A consumer brand has its floor-care robots made under contract. Its customers live with hard floors, rugs and door sills. They want one robot vacuum cleaner that also mops, right up to the skirting board, without wetting the rugs. It must map rooms in the dark, feel what it bumps into and stop at stairs. The owner empties dirt, clears hair and changes mop cloths without tools.

It must work with the brand's present dock. The dock gives 19 V at 2 A through contacts 74 mm apart and 60 mm high. It has a water nozzle on the centre line, 36.5 mm high, between guide horns 74 mm apart. Its suction mouth lies 39° round from the robot's rear towards its left, from 34 to 69 mm high.

The maker is an appliance contractor with moulding, assembly and electronics lines and a toolroom. Its suppliers cover die casting, machining, sheet metal, powder metal, rubber, extrusion, wire, converting, motors and cells.

| Need | Target or limit |
|---|---|
| Volume | 300,000 a year |
| Factory cost without dock | US$140 |
| Gap between furniture legs | 400 mm |
| Headroom under furniture | 110 mm |
| Mass, empty | 4.5 kg at most |
| Speed | 0.3 m/s |
| Slope; sill | 10°; 20 mm |
| Sealed suction | 13 kPa |
| Running time at 75 W | 1 h |
| Unmopped strip at a wall, one side | 5 mm at most |
| Rugs kept dry | up to 8 mm pile |
| Dirt | 150 ml, up to 0.3 kg |
| Water on board | 60 ml |
| Battery | IEC 62133-2 |

# The design

**Getting a mop to the wall**

I start with the 5 mm strip, because it shapes everything else. The body has to turn on the spot between legs 400 mm apart, so I make it round and 350 mm across. Two spinning discs mop at the rear, with 128 mm pads on centres 129 mm apart, so only 1 mm stays dry between them. Fixed there, a pad reaches 64.5 + 64 = 128.5 mm to the side and leaves 46.5 mm dry along a wall. One disc therefore has to move out.

I hang the right disc's whole gearbox on a pivot 60 mm from its spindle and let it swing 57°. The pad then reaches 185 mm to the side, 10 mm past the body. Swinging both discs would need a second gearmotor, crank and bracket. The robot can always keep the wall on its right, so the cost aim rules that out. The price is a 58 mm gap between the pads while the disc is out, which the next lane must cover.

A spring pulls the arm out, and a crank pushes its tail to bring it in. Against furniture, the disc simply yields inward. The crank's radius is 10.5 mm and its axis is 22 mm from the pivot, so it stands at dead centre at both ends and needs no holding current. I put the spring's moment at up to 0.3 N m, still to be tested. While it mops, the disc's drag adds 0.09 N m. The steepest ratio is 10.5/(22 + 10.5) = 0.32, so the crank needs 0.39 × 0.32 = 0.12 N m. That is over the small gearmotor's rating of 0.1, though under its peak of 0.3. So the disc must be lifted off the floor before it comes in, since a stopped pad would drag too, or the motor's heating over repeated swings be worked out. A ribbon of wall ties the pivot post to the bracket's towers and the bulkhead, because any lean there tilts the pad.

**Dry rugs without a lift motor**

A separate lift would add two motors and two drivers. Instead, the mop motor lifts in reverse. A cross pin in the spindle rests over two ramps on a cam, and the cam sits on a one-way clutch. Forwards, the cam runs round with the pin. In reverse the clutch holds it, and the pin climbs 10.5 mm in 135°. More lift has no room: the holder's hub then stands at 22.5 mm, under a chassis floor at 23.

The pad's effective friction radius is 45 mm. With about 4 N on it and a friction of 0.5, it needs 0.09 N m. The 5 W motor at 9,600 rpm gives 5 mN m; times 53.3 that is 0.27 N m before losses, against the 0.18 I rate it at.

**Sills, slopes and grip**

With dirt and water, the robot weighs 4.3 kg. A 10° slope asks 4.3 × 9.81 × sin 10° = 7.3 N, or 0.13 N m at each 70 mm wheel. A 3 W motor at 5,300 rpm gives 5.4 mN m. Two 4:1 stages would run the robot at 1.2 m/s with too little torque. Three give 64:1, 83 rpm and 0.3 m/s, with 0.35 N m before losses; I rate the wheel at 0.2.

The motor lies on the arm's pivot, so its lead hardly moves. The axle is 54 mm away and can drop 27 mm, more than the sill, so the tyre keeps contact while the body straddles it, though only the arm's spring then presses it down.

A square 20 mm edge is harder. With half the weight on a wheel it asks 21.1 N × 31.6 mm = 0.67 N m, just over the drive's peak of 0.65. At that peak a last pinion of acetal would carry 45 N on 4.5 mm of face, about 56 MPa, which leaves no room for more torque. I make it of sintered steel. The gears it meets stay plastic, so the driver must still limit the current. The bumper is arched to 22 mm in the middle, so the sill passes under it. A 45° ramp behind the arch then lifts the nose before the bumper's low sides arrive.

The discs and their drives load the tail. The battery is as far forward as it goes, its bay touching the caster's well. Five stamped steel plates, 0.23 kg, go above the caster. I estimate the loaded centre of mass at 12 mm ahead of the axle. Without the plates it would be about 5 mm, and on 10° the caster would lift if the centre were higher than 28 mm. Steel strip is the cheapest mass I can buy.

**Air and dirt**

A 38 mm rubber-finned roller, 166 mm long, turns at 1,200 rpm in a deck that floats from 2 mm down to 5 mm up at the roller. A bolted deck would lift off in dips and dig into rugs. A soft bellows joins it to the bin well. Air passes through bin, filter and fan, and leaves by a foam-backed grille on the right. The dock pulls dirt out through a flap on the left, where its mouth is.

I buy the 13 kPa fan complete, since a 56,000 rpm rotor is a specialist's work. I also buy the lidar. It needs no light, and 110 mm of headroom allows a fixed turret 97 mm high, so a sinking one would add a drive for nothing. The turret's cover slides back 1.5 mm onto a switch if furniture catches it. The battery is a bought 4S2P pack with its own protection, ordered with its IEC 62133-2 certificate.

**What 300,000 a year asks of the shapes**

Nearly everything large is injection moulded. Shells, chassis and the rigid ducts are ABS with walls of 1.6 to 2.5 mm. Most tall faces lean 0.6 to 1°, and most notches where mould steel shuts on steel lean 3.5°. The rear panel is a separate piece so that its funnels and port can be drawn rearward. Gear cases are glass-filled nylon, to hold the centres. The tank is polypropylene, with its lid welded on.

All five main drives use one motor size, and one acetal cluster gear serves six places. The last cluster of each wheel drive is its like in sintered steel, with the pinion's tips cut lower so that the press's punch isn't too thin there. The steel pins of swing arm and caster are cold headed. The mop spindles are hardened stainless steel, because they stand in water. Each runs in an oiled sintered guide. Gaskets are die cut.

**Wiring, building and opening it**

The main board lies over the battery, and plugged leads run under the top deck to the rear. Each moving arm has slack. The lidar and key leads have loops, so they can be plugged with the upper body held up.

Gearboxes, deck and wheel arms are built as groups. The chassis then takes, mostly from above, the rear panel, sensors, mop drives, ducts, fan, caster, roller deck, bin well, wheels, plates and board. The upper body, turret and bumper follow, then the battery from below.

The lid lifts off magnets and the bin lifts out. The mop holders hang on magnets. The roller's guard unsnaps and the caster's axle snaps out. The side brush's hub snaps into a groove in its motor's shaft, so it pulls off to be cleared of hair.

**Check**

- Volume: to be tested. The processes suit it, but tools and line rates are still to be proved.
- Cost: not costed; a priced parts list must be set against the US$140 before release. One swinging disc, lifting by reversal, shared motors and gears, and steel ballast serve it.
- 400 mm gap: met. Turning on the spot, the parked pads sweep a circle of about 375 mm; the bristles bend.
- 110 mm headroom: met, 97 mm.
- Mass: met by estimate, about 3.9 kg against 4.5.
- Speed: met, 0.3 m/s.
- Slope: torque met, 0.13 N m of the rated 0.2; balance to be tested on the loaded robot.
- 20 mm sill: missed by the sum. Peak torque falls just short with half the weight on a wheel, and on a square edge friction would have to reach 31.6/15 = 2.1 unless the tread hooks it. The last pinion is steel, so that the driver can allow more than 0.67 N m, but the tyres need lugs that hook the edge. Lug depth and motor current are to be worked out, and with the current the strength of the plastic wheel gear.
- Suction: the fan is rated at 13 kPa; at the floor, to be tested. That rating leaves nothing for leaks, so their loss is to be worked out and a stronger fan chosen to cover it.
- One hour: met by the sum. Cells of 2.6 Ah would give 14.4 V × 5.2 Ah = 74.9 Wh and miss it by a hair, and the pack will age. So it has 3.35 Ah cells of the same size: 14.4 × 6.7 = 96.5 Wh, or 77 Wh when worn to 80%. They cost more, and the worn pack's hour is to be tested at 75 W.
- Wall strip: met on the right, with 10 mm of overlap; the left stays dry for 46.5 mm.
- Rugs: to be tested. If wheels and caster sink right through 8 mm pile, 2.5 mm remains; but a caster that rides 2 mm higher than the wheels lowers the pads' rear edge by 2 × 169/136 = 2.5 mm, which uses that up. So the controller must vacuum rugs first, on dry cloths and before the dock fills the tank, whose overflow drips onto the left one, and keep off them once it mops; the model doesn't include that software yet. That lengthens its route, and the floor beyond a rug that fills a passage stays unmopped.
- Dirt: about 220 ml by estimate, to be measured. Only about 145 ml of it lies below the window where the air comes in, against 150, so the window's sill must rise by at least 1 mm if dirt blocks it there. The lid's catches, which carry the bin, are to be tested with 0.3 kg in it.
- Water: met, about 2,000 mm² × 41 mm = 82 ml against 60.
- Dock: contacts, port, funnels and flap lie at the given places; docking is to be tested.
- Battery: certificate to come with the pack.
- Bumps and stairs: the bumper works two switches, and four cliff sensors look down; stopping in time is to be tested.
- No tools: met for bin, roller, cloths and side brush. A screw would hold the brush's hub more surely but need a screwdriver, so the hub snaps on. I put its grip at 10 to 20 N; it is to be tested on rug fringes.

The model that follows doesn't have the tyres' lugs or the wheel motors' higher current yet. I hold its release until both are worked out.

design.py (build123d, millimetres) builds the pieces and their assembly, and ends with product, the parts list, where each made piece names the folder of its shop programs. Its other words: bodies: what moves as one, the first standing still; joins: how the copies of a body hold; joints: a tree, each at 0 in the pose drawn; stops: copies that meet at the end of a range; couples: gears, screws, belts and cables; followers: pushed along until they touch; rolls: how it runs on the floor; springs: their two ends; cables: drawn only; order: each copy with the way it comes from, and how far; show: about six seconds of the product at work; along: threaded on before the wire is fixed; bends: pressed aside as the other moves; yearly: how many are made in a year; spec: the ratings, loads, sizes and flows of such a product; drives: what moves each axis; tools: tool points with their payload. Part 1 of 5:

FILE: design.py
"""Round robot vacuum and mop with a swing-out right mop disc. Forward is +y, the robot's right is +x."""
import math
from functools import cache

from build123d import *


def polar(radius, bearing):
    """A place in plan; bearings count from the rear toward the right."""
    return radius * math.sin(math.radians(bearing)), -radius * math.cos(math.radians(bearing))


def step(start, length, angle):
    return start[0] + length * math.cos(math.radians(angle)), start[1] + length * math.sin(math.radians(angle))


def paired(*lines):
    """Each line on the right, then on the left."""
    return [(side * x0, y0, side * x1, y1) for x0, y0, x1, y1 in lines for side in (1, -1)]


def both(*places):
    """Each place on the right, then on the left."""
    return [(side * x, *rest) for x, *rest in places for side in (1, -1)]


# Moulding
MAIN_WALL, WALL, THIN_WALL, RIB = 2.5, 2, 1.6, 1.2
DRAFT, TALL_DRAFT, SHUT_DRAFT = 1, 0.6, 3.5  # the last where steel shuts on steel
SMALL_PILOT, SMALL_CLEAR, SMALL_BOSS = 1.75, 2.5, 4.8  # 2.2 tapping screw
PILOT, CLEAR, BOSS = 2.05, 2.9, 5.6  # 2.6 tapping screw
TOWER_D, DOWEL_D, SPIGOT_H = 7.4, 2.2, 0.9

# Body
BODY_R, EDGE_R = 175, 2
SKIRT_Z, TOP_Z = 23, 78.5
DECK_Z = TOP_Z - MAIN_WALL
LID_R, LID_TOP = 168, TOP_Z + MAIN_WALL
FRONT_R, FRONT_Z, FRONT_WALL_TOP = 168, 13, 36
FRONT_FLOOR, REAR_FLOOR = FRONT_Z + MAIN_WALL, SKIRT_Z + MAIN_WALL
REAR_R, REAR_RIM_TOP, FLOOR_STEP_Y = 172.2, 29, -20.5
SHELL_END_Y, SHOULDER_R = -18, 160.5
RAMP_Y, ARCH_W, ARCH_Z = 160, 168, 22  # a threshold of 20 passes under the bumper and lifts the nose by its ramp
FRONT_RIBS = [*paired((69, 108, 97, 108), (69, 90, 77, 90), (69, 121, 88, 122), (88, 122, 94, 129), (80, 72, 108, 72), (67, 81, 81, 72), (27, 157, 29, 164), (120, 76, 138, 93)), (-26, 121, -26, 142)]
REAR_RIBS = [(-79, -137, -79, -115), (-78, -138, -83, -147), (88, -136, 93, -144), (46, -121, 78, -121), (162, -42, 159, -30)]
BODY_SCREWS, BODY_SCREW_Z = [*both((88, 122), (159, -30)), (88, -136), (-79, -129)], 66
MAGNETS, MAGNET_D, MAGNET_H = both((118, 84), (148, -62)), 6, 2
GRIP_W = 40
GATE_Y, CHASSIS_GATE_Y, GATE_RELIEF_D, GATE_RELIEF_H = 96, -12, 14, 0.7

# Rear wall
PANEL_W, PANEL_TOP, PANEL_CORNER, SEAM = 104, 70.5, 10, 0.35
WINDOW_W, WINDOW_H, WINDOW_Z, WINDOW_T = 98, 16, 60, 1.5
CONTACT_X, CONTACT_W, CONTACT_H, CONTACT_T, TAB_W, TAB_L = 37, 18.5, 10, 0.3, 3, 7
PORT_Z, PORT_D, FUNNEL_W, FUNNEL_END, PORT_FLOOR_Y = 36.5, 12.5, 20, 6.5, -161
SLOTS, SLOT_Z, SLOT_PITCH, SLOT_H = 8, 35.1, 4.2, 2
GRILLE, GROOVES = (19.2, 44.8), (-31.7, -18.8)
FLAP_BEARING, FLAP_W, FLAP_Z = -39, 37.5, (34, 69)
NOTCH, NOTCH_TOP = (39.5, 65), 29
PANEL_SCREWS, PANEL_LUG_Y = both((11, 47)), -163
DOCK_BOARD, DOCK_SCREW_X, DOCK_BOARD_Y = (52, 16), 22, -165

# Turret, lidar and keys
TURRET_Y, TURRET_D, TURRET_TOP, SLIT_Z, LID_HOLE = 40, 70, 97, (81, 89), 84
TURRET_POSTS, POST_W, DISC_T = (60, 180, 300), 4, 0.5
LIDAR_WELL, LIDAR_WELL_Z = (98, 82), 60
TURRET_SCREWS, LIDAR_SCREWS, LIDAR_EAR_Z = both((42, 33), (42, -33)), both((39, 16), (39, -16)), 68
TURRET_TRAVEL, TURRET_SEAT_Z, TURRET_SWITCH = 1.5, (73.8, 75.4), (-29, 30.5, 66.6)
TURRET_SPRING_X, TURRET_SPRING_Z, TURRET_SPRING_L, TURRET_SPRING_D = 43.5, 72.6, 10, 4
LIDAR_SOCKET_X, TURRET_SOCKET_X, CABLE_Z = -4, -13, 71.6
DECK_RIBS = [*paired((58, -2, 58, 148), (40, 96, 127, 96), (50, 40, 104, 40), (30, -168, 30, -79)), (-85, 134, 85, 134), (-84, -79, 66, -79)]
KEY_Y, KEY_PAD, KEYS, KEY_BOARD, KEY_SCREW_X, KEY_BOARD_Z = 116, (46, 14), (-15, 0, 15), (72, 24), 31, 70
BOARD_T = 1.6

# Bumper
BUMPER_TRAVEL, BUMPER_SWAY, BUMPER_Z, BUMPER_TOP, STRIP_R = 4, 2, 12.7, 78.2, 162.5
BUMPER_BOSSES, BUMPER_BOSS_R, BUMPER_BOSS_Z = (146, 104, 214, 256), 168.6, 15.5
BUMPER_SEATS, BUMPER_SPRING_Z, BUMPER_SPRING_L, BUMPER_SPRING_D = (158, 202), 28, 18, 6
BUMPER_PEGS, PEG_D, BUMPER_SWITCHES = both((82, 133)), 5, (140, 220)
EYES, EYE_Z = ((180, 64, 20), (122, 22, 11)), 46  # bearing, width and height of the laser's and the wall sensor's window

# Spur gears of all drives
MODULE, SHIFT, BACKLASH = 0.6, 0.3, 0.12
PINION_T, CLUSTER_T, WHEEL_GEAR_T, MOP_GEAR_T, ROLLER_PINION_T, ROLLER_GEAR_T = 12, 48, 48, 40, 20, 40
STAGE = MODULE * (PINION_T + CLUSTER_T) / 2
FACE, OUTPUT_FACE, CLUSTER_L, WEB_RECESS, GEAR_PIN = 3, 4.5, 7.8, 1.2, 2
BOX_WALL, BOX_ROOM, ROLLER_BOX_ROOM, GEAR_ROOM_R = 1.8, 12.4, 8.8, 15.5
LOW_GEAR_Z, HIGH_GEAR_Z, PINION_L, PIN_SEAT_Z = 0.5, 4.1, 5, -1
MOTOR_D, MOTOR_L, MOTOR_HOLES, MOTOR_BOSS, MOTOR_SHAFT, MOTOR_SEAT_Z = 24.4, 30.8, 17, 6.4, 2, 2  # 370 motor
MOTOR_ROOM_R, SLEEVE_R, HEX_AF, SQUARE_AF, HUB_D = 12.35, 14.1, 8, 7, 10
BEARINGS = {"6800": (10, 19, 5, 12.9), "6803": (17, 26, 5, 19.9), "688": (8, 16, 5, 10.6)}  # bore, outside, width, inner ring

# Wheel modules
TRACK, WHEEL_D, TYRE_W, RIM_D, TREADS = 240, 70, 20, 59, 18
ARM_L, ARM_PIVOT_Z, ARM_X, ARM_DROP = 3 * STAGE, 30, 132.8, 29
ARM_RISE = math.degrees(math.asin((WHEEL_D / 2 - ARM_PIVOT_Z) / ARM_L))
ARM_PIVOT_Y = ARM_L * math.cos(math.radians(ARM_RISE))
ARM_GEARS = [(k * STAGE, 0) for k in range(4)]
ARM_EARS = [(9, 17), (9, -17), (ARM_L + 19, 0)]
NOSE_L, STUB_L, TRUNNION_D, HORN_L, HORN_W, HORN_PEG_Z = 11.8, 6, 8, 32.5, 7, 5.5
WELL_X, WELL_Y, HOOD_TOP = (108.5, 149.5), (-37, 69.5), 73.6
HOOD_SHELF = WHEEL_D / 2 + GEAR_ROOM_R + BOX_WALL
HOOD_ROOF = HOOD_SHELF + WALL
HOOD_EARS, ARM_SPRING_Y, ARM_SPRING_D, HOOK_D = [(120, 76), (156, 0), (102, -26)], -30, 8, 4
DROP_SWITCH, SADDLE_D = (149.7, 30.6, HOOD_ROOF + 4.4), 27.6

# Caster
CASTER_Y, CASTER_D, CASTER_W, CASTER_TRAIL, CASTER_WELL_R = 142, 20, 13, 6, 18.7
CASTER_FORK_Z, CASTER_BOSS_TOP, PIVOT_D, CASTER_PIN_L, AXLE_D, AXLE_L = 22, 39, 5, 18, 3, 18.6
CASTER_ROOF = CASTER_FORK_Z + 6

# Mops
MOP_X, MOP_Y, PAD_D, PAD_T, PAD_HOLE, HOLDER_D, TUFTS = 64.5, -105, 128, 6, 34, 118, 80
HOLDER_WINDOWS, HOLDER_RIBS, HOLDER_DASHES, HOLDER_HUB_TOP = 12, 90, 44, 12
LIFT, LIFT_TURN, MOP_FLOAT = 10.5, 135, 1.5
MOP_BOX_Z, MOP_NOSE_Z, LEFT_MOP_HEADING = 58.5, 25, -135
MOP_RIM = MOP_BOX_Z + BOX_ROOM
MOP_SECOND = step((0, 0), MODULE * (PINION_T + MOP_GEAR_T) / 2, 90)
MOP_FIRST = step(MOP_SECOND, STAGE, 48)
MOP_GEARS = [step(MOP_FIRST, STAGE, 132), MOP_FIRST, MOP_SECOND, (0, 0)]
MOP_EARS, MOP_FEET = [(-17.5, 5), (27.5, 18.5), (-13, 52)], [(-23, 10), (20, -6), (-4, 62)]
SPINDLE_D, SPINDLE_HEX, SPINDLE_Z, CROSS_PIN_Z, CROSS_PIN_D, CROSS_PIN_L = 6, 5, (5.5, 44), 40.7, 3, 22
GUIDE_Z, GUIDE_FOOT, CLUTCH = (27, 36.5), (12, 10.6, 3.7), (10, 16, 5.4)  # the foot's diameter, flats and height; the clutch's bore, outside and width
CLUTCH_Z, CAM_FLOOR, CAM_R = GUIDE_Z[1] - CLUTCH[2], CROSS_PIN_Z - MOP_FLOAT - CROSS_PIN_D / 2, (8.7, 11.4)
MOP_BEARING_Z, PAD_SPRING_TOP, MOP_TOWER_Z, MOP_TOWER_R = MOP_BOX_Z - BEARINGS["6803"][2], 62.4, 29.2, 13.3
MOP_SLOT, MOP_TROUGH, DAM_TOP, SWING_EYE_R, SWING_EYE_Z = 7.6, 18, 28.5, 19, 31.5
SWING_L, SWING_IN, SWING_NOW, SWING_OUT = 60, -20, 20.5, 37
SWING_PIVOT = step((MOP_X, MOP_Y), SWING_L, 90 + SWING_IN)
SWING_POST_TOP, BUSH_D, BUSH_L, BUSH_FLANGE, SWING_PIN_L = 50, 7, 5, 0.8, 34
SWING_HOOK, SWING_ANCHOR, SWING_SPRING_Z, SWING_SPRING_D = (21, 30), (162, -42), 51, 8
SWING_HOOK_END, SWING_ANCHOR_TOP = 43, 60  # each peg reaches past the other's shoulder, so the spring's pull keeps its hooks on
CRANK_AWAY, CRANK_HEADING, CRANK_PIN_D, TAIL_L, TAIL_Z = 22, 95, 5, 35, 62.5
CRANK_AT = step(SWING_PIVOT, CRANK_AWAY, CRANK_HEADING)
HALF_SWING, MID_SWING = (SWING_OUT - SWING_IN) / 2, (SWING_OUT + SWING_IN) / 2
CRANK_R = CRANK_AWAY * math.sin(math.radians(HALF_SWING))
CRANK_NOW = SWING_NOW - MID_SWING + math.degrees(math.asin(CRANK_AWAY / CRANK_R * math.sin(math.radians(SWING_NOW - MID_SWING))))
BRACKET_Z, BRACKET_SCREWS, N20_HOLES = 52, [(70, -15), (95, -13)], 9
BRACE_TOP, BRACE_BEND_Y, BRACE_BEND_R = 48, -38, 6  # the wall that braces the swing's post
NOZZLES, NOZZLE_TOP = [step(SWING_PIVOT, SWING_L + 17, MID_SWING - 90), (-MOP_X, -77), (-85, -102)], 33  # right mop, left mop and the tank's overflow

# Roller deck
ROLLER_Y, ROLLER_D, ROLLER_X, CORE_D, SLEEVE_D, FINS, FIN_TWIST = 34, 38, (-78.5, 87.5), 19, 22, 6, 35
ROLLER_Z, ROLLER_TILT, CAP_TOP = ROLLER_D / 2, 7.5, 8
DECK_X, DECK_ROOM_R, DECK_RIM_Z, DECK_PIVOT_Y, DECK_ARM_X, DECK_FLOAT, DECK_DROP = (-84, 94.5), 20.5, 6, 70, 40, 8, 3.5
FIN_BITE, BLADE_Y, BLADE_Z, BLADE_T = 0.8, -18, (0.8, 9), 0.8
DECK_LUG_X, DECK_LUG_L, DECK_CATCH_X, DECK_CATCH_W, DECK_PIN_D, DECK_HOLE = 56, 12, (-66, 66), 9, 5, (-100, 99, 3, 65.5)
THROAT_W, THROAT_H, THROAT_Z, THROAT_Y = 64, 11, 33.5, 10
BELLOWS_WALL, BELLOWS_FLANGE = 0.9, (2.1, 1.2, 1.6)  # the flange's width, and its thickness at the rim and at the wall
FOLD_DEPTH, FOLD_ROOT, FOLD_CREST, FOLD_ROOT_R, FOLD_CREST_R = 10, (2.4, 11), (2.9, 10.5), 0.5, 2  # root and crest: from and to, behind the throat
ROLLER_BOX_ANGLE, ROLLER_BOX_SCREWS = 140, (-25, 28)
ROLLER_GEARS = [step((0, 0), 2 * STAGE, ROLLER_BOX_ANGLE), step((0, 0), STAGE, ROLLER_BOX_ANGLE), (0, 0)]
ROLLER_BOX_EARS = [*((-y, 0) for y in ROLLER_BOX_SCREWS), step(ROLLER_GEARS[0], 17.2, 30)]
BULKHEAD_Y, DUST_COVER_Z, DUST_COVER_T, DUST_COVER_SCREWS = -4, 57.6, 2.2, both((72, -1.5))
CLAMP_SCREWS = both((DECK_ARM_X + 7, DECK_PIVOT_Y + 4.6))

# Side brush
BRUSH_AT, BRUSH_R, BRUSH_HUB_D, BRUSH_SEAT_Z, BRUSH_ARMS = (112, 100), 63, 24, 20, 3

# Bin and air way
BIN_X, BIN_Y, BIN_Z, BIN_DRAFT, BIN_GAP, GASKET_T = (-80, 58), (-67, -9), (28.5, 74), 1.5, 1.4, 2
WELL_OUT, BIN_LID_Z, CATCH_W, CATCH_Z = BIN_GAP + WALL, BIN_Z[1] + BIN_GAP, 16, 66.5
BIN_WELL_TOP, BIN_WELL_SCREWS, BIN_WELL_FOOT = DECK_Z - 0.2, [(-62, -16), (40, -16)], 21.5
FILTER_X, FILTER_Z, FILTER = 9, 50.7, (80, 40.4, 9)
RISER_W, RISER_Y, RISER_WINDOW_W, RISER_SILL, GRIP_X, GRIP_Y, GRIP_WELL = 63, -21, 56, 58, 42, -37, (17, 24, 13)
EMPTY_Y, EMPTY_Z, EMPTY_HOLE, EMPTY_DUCT_TOP = -48, 43, (18, 22), 58
FAN_AT, FAN_Z, FAN_HEADING, FAN_INLET, FAN_DUCT_TOP = (11, -112), 45, -17, 28, 43
FAN_EARS, FAN_OUTLET, FAN_OUTLET_AT = [(-27, -104), (46, -121)], (17, 18), (30, -23)
FAN_DUCT_SCREWS, EMPTY_DUCT_SCREWS = [(-34, -77), (10, -138)], [(-104, -37), (-85, -122)]
MUFFLER_R, MUFFLER_T, MUFFLER_ARC, MUFFLER_Z = 172.4, 2, 27, (32, 67.5)
FLAP_AXIS, FLAP_SEAT, FLAP_BAR, FLAP_FORK_X, FLAP_OPEN, FLAP_NECK = (170, 71.5), 171, 3, 9, 33, 5.4
COWL_X, COWL_R, COWL_TOP, PORT_SEAL = 21, 166, DECK_Z - BIN_GAP, (4, 49)

# Water
TANK_X, TANK_Y, TANK_R, TANK_TOP, TANK_BARBS, TANK_BARB_Z = -115, (-108, -42), 169.5, 68, (-82, -92, -102), 72
TANK_SCREWS, PUMP_AT, PUMP_HOLES, BARB_D, BORE_D = [(-135, -52), (-132, -86)], (38, -146), 18, 3.6, 1.8
TANK_WALL, WELD_SHEAR, DIP_X, PUMP_PORTS = 1.4, 0.3, -122, [(-19, 1.5, 4.5), (-19, 1.5, 15.5), (19, 6.5, 8)]
PUMP, VALVE_D, VALVE_L, VALVE_Y, BARB_L = (24, 18, 18), 7, 8, PORT_FLOOR_Y + THIN_WALL, 7

# Electrics
BATTERY, BATTERY_Y, BAY_TOP, BATTERY_LEAD_Z, PLUG_WAY_X = (135, 38, 38), 100.5, 54.4, 24, 94.5
MAIN_BOARD_X, MAIN_BOARD_Y, MAIN_BOARD_Z, MAIN_BOARD_SCREWS = 82, (84, 147), 57.5, both((77, 90), (70, 128))
SOCKETS = {"battery": (MAIN_BOARD_X, BATTERY_Y + 2), "fan": (-MAIN_BOARD_X, BATTERY_Y + 2), "dock board": (-60, 88.5), "left mop": (-44, 88.5), "lidar": (LIDAR_SOCKET_X, 92),
           "swing": (43, 88.5), "right mop": (50.5, 88.5), "swung out": (58.5, 88.5), "swung in": (33, 109), "roller": (67, 88.5), "left wheel": (-59, 97), "right wheel": (59, 97),
           "left drop": (-60, 104.5), "right drop": (60, 104.5), "left cliff": (-60, 112), "right cliff": (60, 112), "wall": (49, 116), "side brush": (60, 120),
           "left bumper": (-57, 137.5), "left front cliff": (-44, 137.5), "laser": (-30, 137.5), "keys": (20, 137.5), "carpet": (33, 137.5), "right front cliff": (44, 137.5), "right bumper": (57, 137.5)}
SOCKET_PEGS = [(76.75, 102.5), (-76.75, 100.15), (-76.75, 104.85)]  # Micro-Fit 3.0 headers of battery and fan
DOCK_SOCKETS, CONTACT_PAD = {"main board": (0, 3.5), "speaker": (-14.5, -4), "pump": (14.5, -4)}, (23.5, 5.4)
CLIFFS, CLIFF, CLIFF_EAR = [(39.5, 153, -104), (-39.5, 153, 104), (157, 20, 180), (-157, 20, 180)], (8, 16, 12), 11.5
CARPET_AT, CARPET_D, LASER_Y, LASER_EAR_X, LASER_Z = (32, 133), 14, 157, 27, 39
SPEAKER_BEARING, SENSOR_R, SWITCH_R, SWITCH_Z, SWITCH_EAR = -27.2, 159, 164.7, 25, 7
MICRO_SWITCH, MICRO_HOLE, LEVER_TIP, LEVER_ROOT, LEVER_T, LEVER_W = (12.8, 6.5, 5.8), (3.25, 1.5), (6.9, -7.45), (-5.8, -2.4), 0.12, 3
WEIGHT, WEIGHT_SCREWS, WEIGHT_Z, WEIGHT_T, WEIGHTS = (-54, 54, 124, 143), both((47, 131)), 38.5, 3, 5
COVER_R, COVER_SCREWS = 157, [*both((88, 82), (56, 130)), (-96, -13), (54, -14)]


# Sketches

def disc(d, x=0, y=0):
    with BuildSketch() as sketch:
        with Locations((x, y)):
            Circle(d / 2)
    return sketch.sketch


def outline(*corners):
    """A polygon through (x, y) or (x, y, fillet radius)."""
    area = sum(a[0] * b[1] - b[0] * a[1] for a, b in zip(corners, corners[1:] + corners[:1]))
    with BuildSketch() as sketch:
        Polygon(*[c[:2] for c in (corners if area > 0 else corners[::-1])], align=None)
        for x, y, *radius in corners:
            if radius and radius[0]:
                fillet(sketch.vertices().sort_by_distance((x, y, 0))[0], radius[0])
    return sketch.sketch


def rect(x0, x1, y0, y1, r=0):
    return outline((x0, y0, r), (x1, y0, r), (x1, y1, r), (x0, y1, r))


def plate(w, h, r=0, x=0, y=0):
    return rect(x - w / 2, x + w / 2, y - h / 2, y + h / 2, r)


def oval(w, h, x=0, y=0, angle=0):
    with BuildSketch() as sketch:
        with Locations((x, y)):
            SlotOverall(w, h, rotation=angle)
    return sketch.sketch


def hexagon(across_flats):
    with BuildSketch() as sketch:
        RegularPolygon(across_flats / 2, 6, major_radius=False)
    return sketch.sketch


def d_shape(d, across_flat):
    return disc(d) - rect(-d, d, across_flat - d / 2, d)


def belt(*circles):
    """The outline that a belt takes round (x, y, radius) circles, listed anticlockwise."""
    pairs = list(zip(circles, circles[1:] + circles[:1]))
    normals = [math.degrees(math.atan2(b[1] - a[1], b[0] - a[0]) - math.acos((a[2] - b[2]) / math.dist(a[:2], b[:2]))) for a, b in pairs]
    with BuildSketch() as sketch:
        with BuildLine():
            for (a, b), before, after in zip(pairs, normals[-1:] + normals, normals):
                ThreePointArc(*(step(a, a[2], before + (after - before) % 360 * k) for k in (0, 0.5, 1)))
                Line(step(a, a[2], after), step(b, b[2], after))
        make_face()
    return sketch.sketch


def sector(r0, r1, first, last):
    """Part of a ring between two bearings."""
    with BuildSketch() as sketch:
        with BuildLine():
            for r in (r0, r1):
                ThreePointArc(polar(r, first), polar(r, (first + last) / 2), polar(r, last))
            for bearing in (first, last):
                Line(polar(r0, bearing), polar(r1, bearing))
        make_face()
    return sketch.sketch


def ribs(lines, width=1.5):
    """Strips along (x0, y0, x1, y1) lines."""
    with BuildSketch() as sketch:
        for x0, y0, x1, y1 in lines:
            with Locations(Location(((x0 + x1) / 2, (y0 + y1) / 2), math.degrees(math.atan2(y1 - y0, x1 - x0)))):
                Rectangle(math.hypot(x1 - x0, y1 - y0), width)
    return sketch.sketch


def grown(sketch, by):
    with BuildSketch() as larger:
        add(sketch)
        offset(amount=by, kind=Kind.INTERSECTION)
    return larger.sketch


def gear(teeth, shift):
    """Involute teeth of 20 degrees, the first on +x."""
    pitch, pressure = MODULE * teeth / 2, math.radians(20)
    base, tip, root = pitch * math.cos(pressure), pitch + MODULE * (1 + shift), pitch - MODULE * (1.25 - shift)
    thickness = MODULE * (math.pi / 2 + 2 * shift * math.tan(pressure)) - BACKLASH / 2
    involute = lambda angle: math.tan(angle) - angle
    half = lambda r: math.degrees(thickness / 2 / pitch + involute(pressure) - involute(math.acos(min(base / r, 1))))
    radii = [root, pitch, tip] if base < root + 0.2 else [base, (base + 2 * pitch + tip) / 4, tip]
    edges = []
    for k in range(teeth):
        at = lambda r, side, tooth=k: step((0, 0), r, 360 * tooth / teeth + side * half(r))
        for side in (-1, 1):
            edges.append(Edge.make_three_point_arc(*(at(r, side) for r in radii)))
            if radii[0] > root:
                edges.append(Edge.make_line(at(root, side), at(base, side)))
        edges += [Edge.make_line(at(tip, -1), at(tip, 1)), Edge.make_line(at(root, 1), at(root, -1, k + 1))]
    return Face(Wire(edges))


# Features

def prism(sketch, start, end, taper=DRAFT, on=Plane.XY):
    """The sketch drawn from one height to another, narrowing on its way by the taper."""
    way, solids = Vector(0, 0, math.copysign(1, end - start)), []
    for face in sketch.faces():
        solid = Solid.extrude(face.moved(Pos(0, 0, start)), way * abs(end - start))
        if taper:
            sides = [f for f in solid.faces() if abs(f.normal_at().Z) < 0.5]
            solid = solid.draft(sides, Plane((0, 0, start), z_dir=way), taper)
        solids.append(solid.moved(on.location))
    return solids[0] if len(solids) == 1 else Compound(solids)


def pad(sketch, start, end, taper=DRAFT, on=Plane.XY):
    add(prism(sketch, start, end, taper, on))


def pocket(sketch, start, end, taper=DRAFT, on=Plane.XY):
    add(prism(sketch, start, end, taper, on), mode=Mode.SUBTRACT)


def cut(*tools):
    add(list(tools), mode=Mode.SUBTRACT)


def level_edges(shape, z):
    """The edges that lie wholly at one height."""
    return shape.edges().filter_by(lambda edge: all(abs(edge.position_at(k).Z - z) < 0.001 for k in (0, 0.5, 1)))


def eased(shape, z, radius):
    """The body with its edges at one height rounded."""
    body = shape.solid()
    return body.fillet(radius, level_edges(body, z))


def rooted(wall, floor, radius):
    """A wall whose end is sunk in a floor, with a fillet all round where it leaves it."""
    end = min(wall.faces().filter_by(Plane.XY), key=lambda face: abs(face.center().Z - floor))
    z = end.center().Z
    body = (wall + prism(grown(Pos(0, 0, -z) * end, radius + 0.2), z, floor, 0)).solid()
    return body.fillet(radius, level_edges(body, floor).filter_by(lambda edge: edge.distance_to(wall) < 0.001))


def turned(*corners):
    """A body of revolution about z through (radius, height) or (radius, height, fillet radius)."""
    section = outline(*corners)
    with BuildPart() as body:
        revolve(Plane.XZ * section, Axis.Z)
    return body.part.solid()


def lean(height, taper=TALL_DRAFT):
    return height * math.tan(math.radians(taper))


def facing(bearing, z=0):
    """A sketch plane through the body's axis that looks outward along a bearing; y is up."""
    return Plane((0, 0, z), x_dir=step((0, 0), 1, bearing), z_dir=polar(1, bearing))


def spot(bearing, radius, z=0):
    """A place whose -y looks outward along a bearing."""
    return Location((*polar(radius, bearing), z), (0, 0, bearing))


def flat(places):
    return [tuple(p.position)[:2] if isinstance(p, Location) else tuple(p[:2]) for p in places]


def bosses(places, root, top, d=SMALL_BOSS, pilot=SMALL_PILOT, depth=6):
    """Screw bosses with blind pilot holes."""
    way = math.copysign(1, top - root)
    with Locations(*flat(places)):
        pad(disc(d), top, root, -TALL_DRAFT)
        pocket(disc(pilot), top, top - way * depth, 0)


def towers(places, floor, top, pilot=PILOT):
    """Tall screw bosses, cored out from under the floor."""
    neck, outer, inner = top - 7, TOWER_D / 2, TOWER_D / 2 - THIN_WALL
    with Locations(*flat(places)):
        add(turned((0, floor - 1), (outer + lean(neck - floor + 1), floor - 1), (outer, neck), (BOSS / 2, neck + 2), (BOSS / 2 - 0.1, top), (0, top)))
        cut(turned((0, floor - MAIN_WALL), (inner + lean(neck - floor + MAIN_WALL), floor - MAIN_WALL), (inner, neck - 0.5), (pilot / 2, neck - 0.5), (pilot / 2, top - 0.4), (pilot / 2 + 0.3, top), (0, top)))


def pegs(places, root, top):
    """Posts whose pegs keep a part from turning about its one screw."""
    r = DOWEL_D / 2
    with Locations(*flat(places)):
        add(turned((0, root), (r + 0.5 + lean(top - root), root), (r + 0.5, top), (r, top), (r, top + 1.6), (r - 0.3, top + 2), (0, top + 2)))


def feet(places):
    """Bosses for screws from under the rear floor; their spigots drop into it."""
    with Locations(*flat(places)):
        pad(disc(SMALL_BOSS + 0.2), REAR_FLOOR, REAR_FLOOR + 7.6)
        pad(disc(SMALL_BOSS), REAR_FLOOR, REAR_FLOOR - SPIGOT_H, 10)
        pocket(disc(SMALL_PILOT), REAR_FLOOR - SPIGOT_H, REAR_FLOOR + 6.1, 0)


def holes(places, d, start, end):
    with Locations(*flat(places)):
        pocket(disc(d), start, end, 0)


def rib_ring(d, on_shaft=False):
    """Ribs that grip a bearing where its seat is 0.3 off its size, and give way by what the moulding scatters."""
    return [disc(1.2, *step((0, 0), d / 2 + (-0.55 if on_shaft else 0.55), 45 * k)) for k in range(8)]


def crush_ribs(d, start, end, on_shaft=False):
    add([prism(rib, start, end, 0) for rib in rib_ring(d, on_shaft)])


def barb(start, end, ridge=0.4):
    """A hose nipple for 3 mm tube along z, with a ridge that the tube closes behind."""
    r, back = BARB_D / 2, math.copysign(1, start - end)
    return turned((0, start), (r, start), (r, end + 2.8 * back), (r + ridge, end + 2.6 * back), (r - 0.4, end), (0, end))


def mirrored(piece, about):
    with BuildPart() as other_hand:
        add(piece)
        mirror(about=about, mode=Mode.REPLACE)
    return other_hand.part


ACROSS = Plane.YZ  # sketch in y and z, drawn toward +x
BACKWARD = Plane.XZ  # sketch in x and z, drawn toward -y


# Covers

def drum(inset=0, low=SKIRT_Z, high=TOP_Z, edge=0):
    """The body's round wall with its draft, or a surface that far inside it."""
    r = lambda z: BODY_R - inset - lean(z - SKIRT_Z)
    return turned((0, low), (r(low), low), (r(high), high, edge), (0, high))


def panel_outline(gap=0, low=SKIRT_Z - 3):
    half, top = PANEL_W / 2 - gap, PANEL_TOP - gap
    return outline((-half - lean(top - low), low), (half + lean(top - low), low), (half, top, PANEL_CORNER - gap), (-half, top, PANEL_CORNER - gap))


def chord(bearings, draw):
    """Middle and width of a stretch of the wall, seen along the bearing of its slide."""
    first, last = (BODY_R * math.sin(math.radians(b - draw)) for b in bearings)
    return (first + last) / 2, last - first


def slot_heights():
    return [SLOT_Z + k * SLOT_PITCH for k in range(SLOTS)]


def notch_tool(gap=0):
    bearing = sum(NOTCH) / 2
    half, top = chord(NOTCH, bearing)[1] / 2 - gap, NOTCH_TOP - gap
    return prism(outline((-half - 1, SKIRT_Z - 3), (half + 1, SKIRT_Z - 3), (half - 0.8, top, 4), (-half + 0.8, top, 4)), 163, 182, 0, facing(bearing))


@cache
def shell_notches():
    """Openings that start at the rim: rear panel, mop notch, and the two sensors behind the bumper."""
    notch = lambda half, low, top: outline((-half - lean(top - low, SHUT_DRAFT), low), (half + lean(top - low, SHUT_DRAFT), low), (half, top), (-half, top))
    eyes = [prism(notch(w / 2 + 4, 30, EYE_Z + h / 2 + 3), 158, 172, 0, facing(b)) for b, w, h in EYES]
    return [prism(panel_outline(), 160, 182, 0, BACKWARD), notch_tool(), *eyes]


@cache
def grille_slots():
    along, width = chord(GRILLE, FLAP_BEARING + 90)
    return [prism(oval(width, SLOT_H, along, z), 143, 185, 0, facing(FLAP_BEARING + 90)) for z in slot_heights()]


@cache
def left_wall_tools():
    """Blind grooves, the speaker's holes at their ends, and the emptying port."""
    wall, (along, width) = facing(FLAP_BEARING), chord(GROOVES, FLAP_BEARING)
    grooves = [prism(oval(width, SLOT_H + 0.2, along, z), 160, 185, 0, wall) - drum(0.7) for z in slot_heights()]
    speaker_holes = [prism(disc(1.5, along - width / 2 + 2.4, z), 168, 176, 0, wall) for z in slot_heights()]
    return grooves, speaker_holes, prism(rect(-FLAP_W / 2, FLAP_W / 2, *FLAP_Z, 3.5), 168, 185, 0, wall)


def bin_outline(by=0):
    return rect(BIN_X[0] - by, BIN_X[1] + by, BIN_Y[0] - by, BIN_Y[1] + by, 5 + by)


def lidar_cable_way():
    """Wide enough for the plugs of lidar and turret switch."""
    return prism(plate(19.5, 6.5, 0, LIDAR_SOCKET_X - 4, TURRET_Y + LIDAR_WELL[1] / 2 + WALL / 2 - 0.5), CABLE_Z + 2, LIDAR_WELL_Z - 1, -SHUT_DRAFT)


def lever_switches():
    """Seats of the micro switches, which look along their -y, and the side to which each lever points: at the bumper, at the dropped wheel arms' horns, and under the turret cover."""
    (x, y, z), (turret_x, turret_y, turret_z) = DROP_SWITCH, TURRET_SWITCH
    return [*((spot(b, SWITCH_R, SWITCH_Z), side) for b, side in zip(BUMPER_SWITCHES, (1, -1))), *((Location((side * x, y, z), 180), side) for side in (1, -1)),
            (Location((turret_x, TURRET_Y + turret_y, turret_z), 180), 1)]


def switch_holes(switches, end):
    """The holes for the screws (1) or the pegs (-1)."""
    return [seat * Pos(end * side * MICRO_HOLE[0], MICRO_HOLE[1]) for seat, side in switches]


def make_upper_body():
    skirt, shoulder = FRONT_WALL_TOP + 0.3, BUMPER_TOP - WALL - 0.3
    front = FRONT_R - lean(shoulder - skirt)
    behind = lambda y: prism(rect(-200, 200, -200, y), SKIRT_Z - 2, TOP_Z + 2, TALL_DRAFT)
    grooves, speaker_holes, port = left_wall_tools()
    with BuildPart() as body:
        add(drum(edge=EDGE_R) & behind(SHELL_END_Y))
        add(turned((0, skirt), (FRONT_R, skirt), (front, shoulder, 3), (SHOULDER_R, shoulder, WALL / 2), (SHOULDER_R - 0.1, TOP_Z), (0, TOP_Z)))
        cut(drum(MAIN_WALL, SKIRT_Z - 1, DECK_Z, 1) & behind(SHELL_END_Y - WALL))
        cut(turned((0, SKIRT_Z - 1), (FRONT_R + 0.7, SKIRT_Z - 1), (FRONT_R + 0.5, skirt), (FRONT_R - MAIN_WALL, skirt), (front - MAIN_WALL, shoulder - WALL, WALL / 2), (SHOULDER_R - MAIN_WALL, shoulder - WALL), (SHOULDER_R - MAIN_WALL - 0.1, DECK_Z, WALL / 2), (0, DECK_Z)))
        cut(*shell_notches())
        cut(*grille_slots())
        cut(*grooves, port)
        cut(*speaker_holes)
        pocket(plate(GRIP_W, 20, 2, 0, -BODY_R), TOP_Z + 1, TOP_Z - 1, 20)  # finger grip under the lid's edge
        # Lidar seat
        with Locations((0, TURRET_Y)):
            add(rooted(eased(prism(plate(LIDAR_WELL[0] + 2 * WALL, LIDAR_WELL[1] + 2 * WALL, 8), DECK_Z + 1, LIDAR_WELL_Z), LIDAR_WELL_Z, WALL), DECK_Z, WALL / 2))
            cut(eased(prism(plate(*LIDAR_WELL, 6), TOP_Z, LIDAR_WELL_Z + WALL), LIDAR_WELL_Z + WALL, WALL / 2))
            pocket(plate(2 * GATE_RELIEF_H + 1, GATE_RELIEF_D, 1, LIDAR_WELL[0] / 2 - 0.5), TOP_Z, DECK_Z - 0.4)  # clears the vestige of the turret cover's gate
            bosses(LIDAR_SCREWS, LIDAR_WELL_Z + 1, LIDAR_EAR_Z)
        with Locations(*[(x, TURRET_Y + y) for x, y in TURRET_SCREWS]):  # the turret cover slides on these shoulders, under washers
            pad(disc(7), TURRET_SEAT_Z[0], LIDAR_WELL_Z + 1, -TALL_DRAFT)
            pad(disc(SMALL_BOSS), TURRET_SEAT_Z[0], TURRET_SEAT_Z[1] + 0.2, 0)
            pocket(disc(SMALL_PILOT), TURRET_SEAT_Z[1] + 0.2, LIDAR_WELL_Z + WALL + 4, 0)
        with Locations(*both((TURRET_SPRING_X, TURRET_Y))):  # cradles that keep its springs before it goes on
            half, end, top = TURRET_SPRING_D / 2 + 0.3, TURRET_SPRING_L / 2, TURRET_SEAT_Z[1]
            pad(rect(-half - RIB, half + RIB, -end - RIB, end + 0.3 + RIB, 0.5), top, LIDAR_WELL_Z + 1, -TALL_DRAFT)
            pocket(rect(-half, half, -end, end + 0.3) + rect(-1, 1, 0, end + 3), top, TURRET_SPRING_Z - half, TALL_DRAFT)
            pocket(rect(0.2 - half, half - 0.2, 0.2 - end, end) - plate(20, RIB), TURRET_SPRING_Z - half, LIDAR_WELL_Z + WALL, TALL_DRAFT)
        bosses(switch_holes(lever_switches()[4:], 1), LIDAR_WELL_Z + 1, TURRET_SWITCH[2], depth=5.4)
        pegs(switch_holes(lever_switches()[4:], -1), LIDAR_WELL_Z + 1, TURRET_SWITCH[2])
        cut(lidar_cable_way())
        pad(ribs(DECK_RIBS), DECK_Z + 1, DECK_Z - 1.4)
        # Bin opening, key opening, screw wells and magnet cups
        pocket(bin_outline(BIN_GAP + 0.2), DECK_Z, TOP_Z, 0)
        pocket(oval(KEY_PAD[0] + 0.6, KEY_PAD[1] + 0.6, 0, KEY_Y), DECK_Z, TOP_Z, 0)
        bosses(both((KEY_SCREW_X, KEY_Y)), DECK_Z + 1, KEY_BOARD_Z + BOARD_T, depth=5.6)
        with Locations(*BODY_SCREWS):
            pad(disc(10), DECK_Z + 1, BODY_SCREW_Z - 1.5)
            cut(turned((0, TOP_Z), (3.4, TOP_Z), (3.2, BODY_SCREW_Z + WALL), (CLEAR / 2, BODY_SCREW_Z + WALL), (CLEAR / 2, BODY_SCREW_Z), (BOSS / 2 + 0.1, BODY_SCREW_Z), (BOSS / 2 + 0.6, BODY_SCREW_Z - 1.5), (0, BODY_SCREW_Z - 1.5)))
        with Locations(*MAGNETS):
            seat = TOP_Z - 2 * MAGNET_H - 0.2
            add(turned((0, seat - 1.2), (4.6, seat - 1.2), (6.4, DECK_Z - 1.6), (6.6, DECK_Z + 1), (0, DECK_Z + 1)))
            cut(turned((0, seat), (MAGNET_D / 2 + 0.03, seat), (MAGNET_D / 2 + 0.03, seat + MAGNET_H), (4.7, seat + MAGNET_H), (4.9, TOP_Z), (0, TOP_Z)))
        # Keepers over the emptying flap's hinge
        with Locations(*[spot(FLAP_BEARING, FLAP_AXIS[0]) * Pos(x, 0) for x in (-FLAP_FORK_X, FLAP_FORK_X)]):
            pad(rect(-RIB / 2, RIB / 2, -2.7, 1.3), FLAP_AXIS[1] + FLAP_BAR / 2 + 0.3, DECK_Z + 1, -TALL_DRAFT)
    return body.part


def make_lid():
    with BuildPart() as lid:
        add(turned((0, TOP_Z), (LID_R, TOP_Z), (LID_R - 0.1, LID_TOP, 1.5), (0, LID_TOP)))
        with Locations((0, TURRET_Y)):
            cut(turned((0, TOP_Z), (LID_HOLE / 2 - 1.2, TOP_Z), (LID_HOLE / 2 - 1.1, TOP_Z + 1.5), (LID_HOLE / 2, LID_TOP), (0, LID_TOP)))
        pocket(oval(KEY_PAD[0] + 1, KEY_PAD[1] + 1, 0, KEY_Y), TOP_Z, LID_TOP, 0)
        pocket(disc(GATE_RELIEF_D, 0, GATE_Y), TOP_Z, TOP_Z + GATE_RELIEF_H, 70)  # clears the vestige of the upper body's gate
        with Locations(*MAGNETS):
            pad(disc(9), TOP_Z, TOP_Z - MAGNET_H, 3)
            pocket(disc(MAGNET_D + 0.06), TOP_Z - MAGNET_H, TOP_Z, 0)
    return lid.part


def make_turret_cover():
    """Low furniture pushes it back against two springs, onto a switch."""
    r, ring, (width, length) = TURRET_D / 2, TURRET_D / 2 + 0.3, LIDAR_WELL
    slot = lambda d: oval(d + TURRET_TRAVEL, d, 0, TURRET_TRAVEL / 2, 90)
    with BuildPart() as cover:
        pad(plate(width - 0.8, length - 0.8 - TURRET_TRAVEL, 6, 0, TURRET_TRAVEL / 2), DECK_Z, TOP_Z - 0.2)
        add(turned((0, DECK_Z), (ring + 3.6, DECK_Z), (ring + 3.4, TOP_Z + 0.8), (ring + 1.2, SLIT_Z[0]), (0, SLIT_Z[0])))
        cut(turned((0, DECK_Z), (ring + 0.4, DECK_Z), (ring, SLIT_Z[0]), (0, SLIT_Z[0])))
        add(turned((0, TURRET_TOP - 2.4), (r - 2.1, TURRET_TOP - 2.4, 1), (r - WALL, SLIT_Z[1]), (r, SLIT_Z[1]), (r - 0.15, TURRET_TOP, 0.8), (r - 1.5, TURRET_TOP), (r - 1.5, TURRET_TOP - DISC_T), (0, TURRET_TOP - DISC_T)))
        post = outline((r - 1.4, SLIT_Z[0] - 1.5), (ring + 1.2, SLIT_Z[0] - 1.5), (ring + 0.9, SLIT_Z[0]), (r - 0.1, SLIT_Z[1]), (r - 0.4, SLIT_Z[1] + 0.5), (r - 1.7, SLIT_Z[1] + 0.5))
        with Locations(*[Rot(0, 0, bearing - 90) for bearing in TURRET_POSTS]):
            add(prism(post, -POST_W, POST_W, 0, BACKWARD) & prism(rect(r - 5, r + 5, -POST_W / 2, POST_W / 2), SLIT_Z[0] - 1.5, SLIT_Z[1] + 1))
        with Locations(*TURRET_SCREWS):  # sunk slots
            pad(slot(11.4), DECK_Z + 0.5, TURRET_SEAT_Z[0])
            pocket(slot(8.7), TOP_Z, TURRET_SEAT_Z[1])
            pocket(oval(SMALL_BOSS + TURRET_TRAVEL + 0.1, SMALL_BOSS + 0.3, 0, TURRET_TRAVEL / 2, 90), *TURRET_SEAT_Z, 0)
        end, low = TURRET_SPRING_L / 2, TURRET_SPRING_Z - TURRET_SPRING_D / 2
        blade = outline((end - lean(DECK_Z - TURRET_SPRING_Z, DRAFT), DECK_Z + 0.5), (end + 5, DECK_Z + 0.5), (end + 3, low), (end + 1, low), (end, low + 1.6))
        with Locations(*both((TURRET_SPRING_X, 0))):  # blades that bear on the springs, and the switch's finger
            add(prism(blade, -2, 2, 0, ACROSS) & prism(plate(1.4, 30), DECK_Z + 0.5, low, TALL_DRAFT))
        x, y, z = TURRET_SWITCH
        pad(rect(x - 1.5, x + 1.5, y + 5.8, y + 8.6, 0.5), DECK_Z + 0.5, z + 1, TALL_DRAFT)
    return cover.part


def make_turret_disc():
    with BuildPart() as inlay:
        pad(disc(TURRET_D - 3.3), 0, DISC_T, 0)
    return inlay.part


def make_key_pad():
    board_top = KEY_BOARD_Z + BOARD_T
    with BuildPart() as keys:
        pad(oval(KEY_PAD[0] + 5, KEY_PAD[1] + 5), board_top, DECK_Z)
        pad(oval(*KEY_PAD), DECK_Z, LID_TOP - 0.6)
        pocket(oval(KEY_PAD[0] + 1.5, KEY_PAD[1] + 1.5), board_top, DECK_Z - RIB)
        pocket(oval(KEY_PAD[0] - 2.6, KEY_PAD[1] - 2.6), DECK_Z - RIB, LID_TOP - 1.6)
        with Locations(*[(x, 0) for x in KEYS]):
            pad(disc(9), LID_TOP - 1, LID_TOP, 20)
            pad(disc(4), LID_TOP - 1, board_top + 3.75)
    return keys.part


def contact_place(side):
    """A contact's face lies in its xy plane and looks along z."""
    bearing = side * math.degrees(math.asin(CONTACT_X / BODY_R))
    return facing(bearing, WINDOW_Z).offset(BODY_R - lean(WINDOW_Z - SKIRT_Z) - 0.1).location


def tab_slots():
    return [prism(plate(TAB_W + 3, 1.2, 0, side * (CONTACT_X - 0.6), WINDOW_Z + up * (CONTACT_H / 2 - CONTACT_T / 2)), 160, 180, 0, BACKWARD) for side in (1, -1) for up in (1, -1)]


def window_body(gap=0, inset=0):
    return prism(oval(WINDOW_W + 2 * gap, WINDOW_H + 2 * gap, 0, WINDOW_Z), 160, 180, 0, BACKWARD) - drum(WINDOW_T + inset)


def make_rear_panel():
    mouth = BODY_R + 1
    with BuildPart() as panel:
        add(prism(panel_outline(SEAM, SKIRT_Z), 160, 180, 0, BACKWARD) & drum())
        cut(drum(MAIN_WALL + 0.2, SKIRT_Z - 1))
        cut(window_body(0.15))
        inside = drum(1)
        add(prism(disc(PORT_D + 3.2, 0, PORT_Z), mouth, -PORT_FLOOR_Y - THIN_WALL, 6, BACKWARD) & inside)
        pad(disc(VALVE_D + 3.4, 0, PORT_Z), -VALVE_Y + 0.5, -VALVE_Y - 5, DRAFT, BACKWARD)  # socket of the check valve
        pocket(disc(VALVE_D + 0.2, 0, PORT_Z), -VALVE_Y - 5, -VALVE_Y, TALL_DRAFT, BACKWARD)
        pocket(disc(PORT_D + 0.2, 0, PORT_Z), mouth, -PORT_FLOOR_Y + 4, 6, BACKWARD)
        pocket(disc(PORT_D + 3.2, 0, PORT_Z), mouth, mouth - 2.2, 45, BACKWARD)  # bevel round the port's mouth
        pocket(disc(10.4, 0, PORT_Z), -PORT_FLOOR_Y + 4, -PORT_FLOOR_Y, 45, BACKWARD)
        pocket(disc(BORE_D, 0, PORT_Z), -PORT_FLOOR_Y + 1, -VALVE_Y, DRAFT, BACKWARD)
        for x in (CONTACT_X, -CONTACT_X):
            funnel = lambda by, deep: Solid.make_loft([(BACKWARD.offset(y) * Pos(x, PORT_Z) * Face(Wire([Edge.make_ellipse(w / 2 + by, h / 2 + by)]))).outer_wire() for y, w, h in
                                                       ((BODY_R - 1.5, FUNNEL_W + 3, PORT_D + 1.4), (-PORT_FLOOR_Y + 4, FUNNEL_END + 2.5, FUNNEL_END + 1), (-PORT_FLOOR_Y - deep, FUNNEL_END + 1, FUNNEL_END))], True)
            add(funnel(THIN_WALL + 0.3, 4) & inside)
            cut(funnel(0, 2.4))
        back = panel.faces().filter_by(GeomType.CONE).sort_by(SortBy.AREA)[-2:].sort_by(Axis.Y)[-1]
        fillet([edge for root in back.inner_wires() for edge in root.edges() if root.bounding_box().max.Z < WINDOW_Z], THIN_WALL / 2)
        pocket(plate(24, 11, 2, 0, WINDOW_Z), 165, mouth, 0, BACKWARD)  # way for the dock's beacon
        cut(*tab_slots())
        for (x, z), end in [*((p, PANEL_LUG_Y) for p in PANEL_SCREWS), *((p, DOCK_BOARD_Y) for p in both((DOCK_SCREW_X, WINDOW_Z)))]:
            add(prism(disc(SMALL_BOSS, x, z), -end, mouth, -DRAFT, BACKWARD) & drum(WINDOW_T + 0.5))
            pocket(disc(SMALL_PILOT, x, z), -end, 5.8 - end, 0, BACKWARD)
    return panel.part


def make_rear_window():
    with BuildPart() as window:
        add(window_body() & drum())
        for side in (1, -1):
            pocket(oval(CONTACT_W + 0.3, CONTACT_H + 0.3), -CONTACT_T, 3, -13, Plane(contact_place(side)))
        cut(*tab_slots())
    return window.part


def contact_face():
    """The oval, with reliefs beside its two tabs."""
    return oval(CONTACT_W, CONTACT_H) - [plate(TAB_W + 0.8, 1.4, 0, 0, up * CONTACT_H / 2) for up in (1, -1)]


def make_charging_contact():
    with BuildPart() as contact:
        pad(contact_face(), -CONTACT_T, 0, 0)
        edge = CONTACT_H / 2
        leg = outline((edge - 0.8, 0), (edge, 0, 2 * CONTACT_T), (edge, -TAB_L), (edge - CONTACT_T, -TAB_L), (edge - CONTACT_T, -CONTACT_T, CONTACT_T), (edge - 0.8, -CONTACT_T))
        with PolarLocations(0, 2):
            pad(leg, -TAB_W / 2, TAB_W / 2, 0, ACROSS)
    return contact.part


def make_emptying_flap():
    """Looks toward -y and lies flush in the wall; hangs on two pins and is sucked open by the dock."""
    half, (r, z), ear_x = FLAP_W / 2 - 0.4, FLAP_AXIS, FLAP_FORK_X - 1.4
    ear = outline((FLAP_BAR / 2 - r, z), (-r - 0.2, z), (-r - 0.2, z - FLAP_NECK), (-r - 1.5, z - FLAP_NECK), (-r - 1.5, z - 7.2), (FLAP_BAR / 2 - r, z - 7.2))
    with BuildPart() as flap:
        add(prism(rect(-half, half, FLAP_Z[0] + 0.4, FLAP_Z[1] - 0.5, 4), FLAP_SEAT, BODY_R + 1, 0, BACKWARD) & drum())
        pocket(disc(2 * FLAP_NECK, -r, z), -FLAP_W, FLAP_W, 0, ACROSS)  # clears the wall as it swings
        for side in (1, -1):  # ears and hinge pins
            pad(ear, side * ear_x, side * (ear_x - WALL), 0, ACROSS)
            pad(disc(FLAP_BAR, -r, z), side * (ear_x - WALL), side * (FLAP_FORK_X + 1.4), 0, ACROSS)
    return flap.part


def eye_prism(bearing, w, h, by, start):
    """A window's outline, drawn along the slide that forms it: forward, or to the right."""
    draw = 90 * round(bearing / 90)
    slant = math.radians(bearing - draw)
    return prism(plate(w * math.cos(slant) + 2 * by, h + 2 * by, 4 + by, BODY_R * math.sin(slant), EYE_Z), start * math.cos(slant) - w * math.sin(slant) / 2, 185, 0, facing(draw))


def eye_tools():
    """Rebate and opening of each of the bumper's two windows."""
    return [[eye_prism(*eye, 0.1, 165) - drum(WINDOW_T, 0), eye_prism(*eye, -2, 168)] for eye in EYES]


def bumper_spring_places():
    """The front end of each spring."""
    return [(x, y + 1) for x, y in (polar(BUMPER_BOSS_R, b) for b in BUMPER_SEATS)]


def ahead_of_gap(low):
    return prism(rect(-200, 200, SHELL_END_Y + BUMPER_TRAVEL + 0.2, 200), low, TOP_Z + 1, TALL_DRAFT)


def bumper_arch():
    half = ARCH_W / 2
    return prism(outline((-half - 6, BUMPER_Z - 1), (half + 6, BUMPER_Z - 1), (half - 2, ARCH_Z, 4), (2 - half, ARCH_Z, 4)), -140, -180, 0, BACKWARD)

def make_bumper():
    with BuildPart() as bumper:
        add(drum(0, BUMPER_Z, BUMPER_TOP, EDGE_R) & ahead_of_gap(BUMPER_Z))
        cut(drum(MAIN_WALL, 0, BUMPER_TOP - WALL, 0.8))
        pocket(disc(2 * (SHOULDER_R + BUMPER_TRAVEL + 0.5)), BUMPER_TOP - 3, TOP_Z, 0)
        cut(bumper_arch())
        for tools in eye_tools():
            cut(*tools)
        with Locations(*[spot(b, BUMPER_BOSS_R) for b in BUMPER_BOSSES]):
            pad(disc(SMALL_BOSS) + rect(-0.8, 0.8, -5.2, 0), BUMPER_BOSS_Z + 7, BUMPER_BOSS_Z)
            pocket(disc(SMALL_PILOT), BUMPER_BOSS_Z, BUMPER_BOSS_Z + 5.8, 0)
        for x, y in bumper_spring_places():  # ribbed seats, with pegs that grip the springs' end coils
            cross = lambda d: Pos(x, BUMPER_SPRING_Z) * (plate(d, RIB) + plate(RIB, d))
            add(prism(cross(BUMPER_SPRING_D + 1), -y, -y - 12, -DRAFT, BACKWARD) & drum(1, 0))
            add(prism(cross(BUMPER_SPRING_D), -y, 3 - y, DRAFT, BACKWARD) & turned((0, 0), (2.52, 0), (2.52, 1.5), (1.6, 3), (0, 3)).moved(BACKWARD.offset(-y).location * Pos(x, BUMPER_SPRING_Z)))
    return bumper.part


def eye_window(bearing, w, h):
    with BuildPart() as window:
        add(eye_prism(bearing, w, h, 0, 165) & drum())
        cut(drum(WINDOW_T))
    return window.part


def make_laser_window():
    return eye_window(*EYES[0])


def make_side_window():
    return eye_window(*EYES[1])


def bumper_strip(brush_notch):
    """The right one."""
    low, (x, y) = BUMPER_Z - WALL, BUMPER_PEGS[0]
    with BuildPart() as strip:
        add(turned((STRIP_R, low), (BODY_R, low, 1.4), (BODY_R + 0.1, BUMPER_Z), (STRIP_R, BUMPER_Z)) & ahead_of_gap(low - 1))
        pocket(rect(-200, ARCH_W / 2 + 4, -200, 200), low, BUMPER_Z, 0)
        if brush_notch:
            pocket(disc(BRUSH_HUB_D + 10, BRUSH_AT[0], BRUSH_AT[1] + 2), low, BUMPER_Z, 0)
        pad(belt((x, y, 5), (x * 1.1, y * 1.05, 6.5)), low, BUMPER_Z, 0)
        pad(disc(PEG_D, x, y), BUMPER_Z, FRONT_FLOOR + 2)
        pocket(disc(PEG_D - 2.6, x, y), low, FRONT_FLOOR + 0.8)
        with Locations(*[polar(BUMPER_BOSS_R, b) for b in BUMPER_BOSSES[:2]]):
            pad(disc(7.6), BUMPER_Z, BUMPER_BOSS_Z)
            pocket(disc(4.9), low, BUMPER_BOSS_Z - THIN_WALL)
            pocket(disc(SMALL_CLEAR), low, BUMPER_BOSS_Z, 0)
    return strip.part


def make_right_bumper_strip():
    return bumper_strip(True)


def make_left_bumper_strip():
    return mirrored(bumper_strip(False), Plane.YZ)


def make_mop_holder():
    r, tip = HOLDER_D / 2, SPINDLE_Z[0]
    with BuildPart() as holder:
        add(turned((0, tip - MAGNET_H), (5.2, tip - MAGNET_H), (5.4, 8.4), (15.2, 8.4), (15.4, 3.5), (PAD_HOLE / 2 + 0.1, 3.5), (PAD_HOLE / 2 + 0.2, 8.2), (28, 7.7), (28.2, PAD_T), (r, PAD_T), (r - 0.1, 7.6), (r - 1.4, 8.6),
                   (45, 8.9), (38.2, 8.9), (38, 7.6), (30.2, 7.6), (30, 9.5), (15, 10.4), (5.7, 10.4), (5.5, HOLDER_HUB_TOP), (0, HOLDER_HUB_TOP)))
        with PolarLocations(0, HOLDER_WINDOWS):
            pocket(sector(31.2, 37, -11.5, 11.5), PAD_T, 8, 0)
        with PolarLocations(41.8, HOLDER_RIBS):
            pad(plate(5.4, 1.3), 8.5, 9.4, 8)
        with PolarLocations(r - 3.4, HOLDER_DASHES):
            pocket(Rot(0, 0, 12) * plate(1.5, 5.4), 9, 7.3, 3)
        pocket(hexagon(SPINDLE_HEX + 0.15), tip, HOLDER_HUB_TOP, -TALL_DRAFT)
        pocket(disc(5.4), HOLDER_HUB_TOP - 0.8, HOLDER_HUB_TOP, -45)
        pocket(disc(MAGNET_D + 0.06), tip - MAGNET_H, tip, 0)
    return holder.part


def make_mop_pad():
    r, pitch = PAD_D / 2, 360 / TUFTS
    with BuildPart() as cloth:
        with BuildSketch():
            with BuildLine():
                for k in range(TUFTS):
                    ThreePointArc(polar(r - 1.2, k * pitch), polar(r, (k + 0.5) * pitch), polar(r - 1.2, (k + 1) * pitch))
            make_face()
            Circle(PAD_HOLE / 2 + 0.3, mode=Mode.SUBTRACT)
        extrude(amount=PAD_T)
    return cloth.part


# Gears and gear cases

def make_motor_pinion():
    """The shaft's flat turns it, and its hub shuts it in between the motor and the cover."""
    with BuildPart() as pinion:
        pad(gear(PINION_T, SHIFT), 0, PINION_L, 0)
        pad(disc(4.6), 0, -3.1, DRAFT)
        pocket(d_shape(MOTOR_SHAFT - 0.02, MOTOR_SHAFT - 0.51), -3.1, PINION_L, 0)
        pocket(disc(MOTOR_SHAFT + 0.5), -3.1, -2.7, 36)
    return pinion.part


def cluster(pinion_teeth):
    """A pinion from z = 0 with the large wheel on top of it."""
    with BuildPart() as wheel:
        pad(gear(CLUSTER_T, -SHIFT), CLUSTER_L - FACE, CLUSTER_L, 0)
        pocket(disc(24) - disc(6.5), CLUSTER_L, CLUSTER_L - WEB_RECESS, 5)
        pad(gear(pinion_teeth, SHIFT), 0, CLUSTER_L - FACE, 0)
        if pinion_teeth > PINION_T:
            pocket(disc(8.6) - disc(5), 0, CLUSTER_L - FACE, 2)
        pocket(disc(GEAR_PIN + 0.15), 0, CLUSTER_L, 0)
    return wheel.part


def make_cluster_gear():
    return cluster(PINION_T)


def make_wheel_cluster():
    """The last cluster of a wheel drive, in sintered steel; its pinion's tips are cut lower, to 0.4 wide, for the press's punch."""
    with BuildPart() as wheel:
        add(cluster(PINION_T))
        pocket(disc(12) - disc(8.5), 0, CLUSTER_L - FACE, 0)
    return wheel.part


def make_roller_cluster():
    return cluster(ROLLER_PINION_T)


def output_gear(teeth, hub_l, stub, tip=0):
    """The last gear of a case, with a hub for 6800 bearings and a driving stub."""
    top = LOW_GEAR_Z + OUTPUT_FACE
    with BuildPart() as wheel:
        pad(gear(teeth, -SHIFT), LOW_GEAR_Z, top, 0)
        cut(eased(prism(disc(MODULE * teeth - 5.5), top, top - 2.3, 3), top - 2.3, 1))
        add(rooted(prism(disc(12.4), LOW_GEAR_Z + 0.2, -0.3, 0), LOW_GEAR_Z, 0.7))
        if hub_l < 6:
            pad(disc(HUB_D + 0.09), -0.3, -hub_l + 0.1, 0)
        else:  # two seats on ribs; the lighter one springs back when the first bearing has passed
            pad(disc(HUB_D - 0.1), -0.3, -hub_l + 0.1, 0.8)
            crush_ribs(HUB_D, -0.3, -5.2, True)
            crush_ribs(HUB_D - 0.02, 5.2 - hub_l, 0.4 - hub_l, True)
        pad(stub, -hub_l + 0.1, tip - hub_l - STUB_L, TALL_DRAFT)
        if tip:  # lets the roller tilt out
            pad(grown(stub, -0.04), tip - hub_l - STUB_L, -hub_l - STUB_L, 12)
        cut(eased(prism(disc(5.8), top, -hub_l + 1.5), -hub_l + 1.5, 1))
        pocket(disc(PILOT), 0, -hub_l - STUB_L, 0)
    return wheel.part


def make_wheel_gear():
    return output_gear(WHEEL_GEAR_T, NOSE_L, hexagon(HEX_AF))


def make_roller_gear():
    return output_gear(ROLLER_GEAR_T, 5.4, plate(SQUARE_AF, SQUARE_AF), 0.8)


def motor_screws(at, angle):
    return [step(at, side * MOTOR_HOLES / 2, angle) for side in (1, -1)]
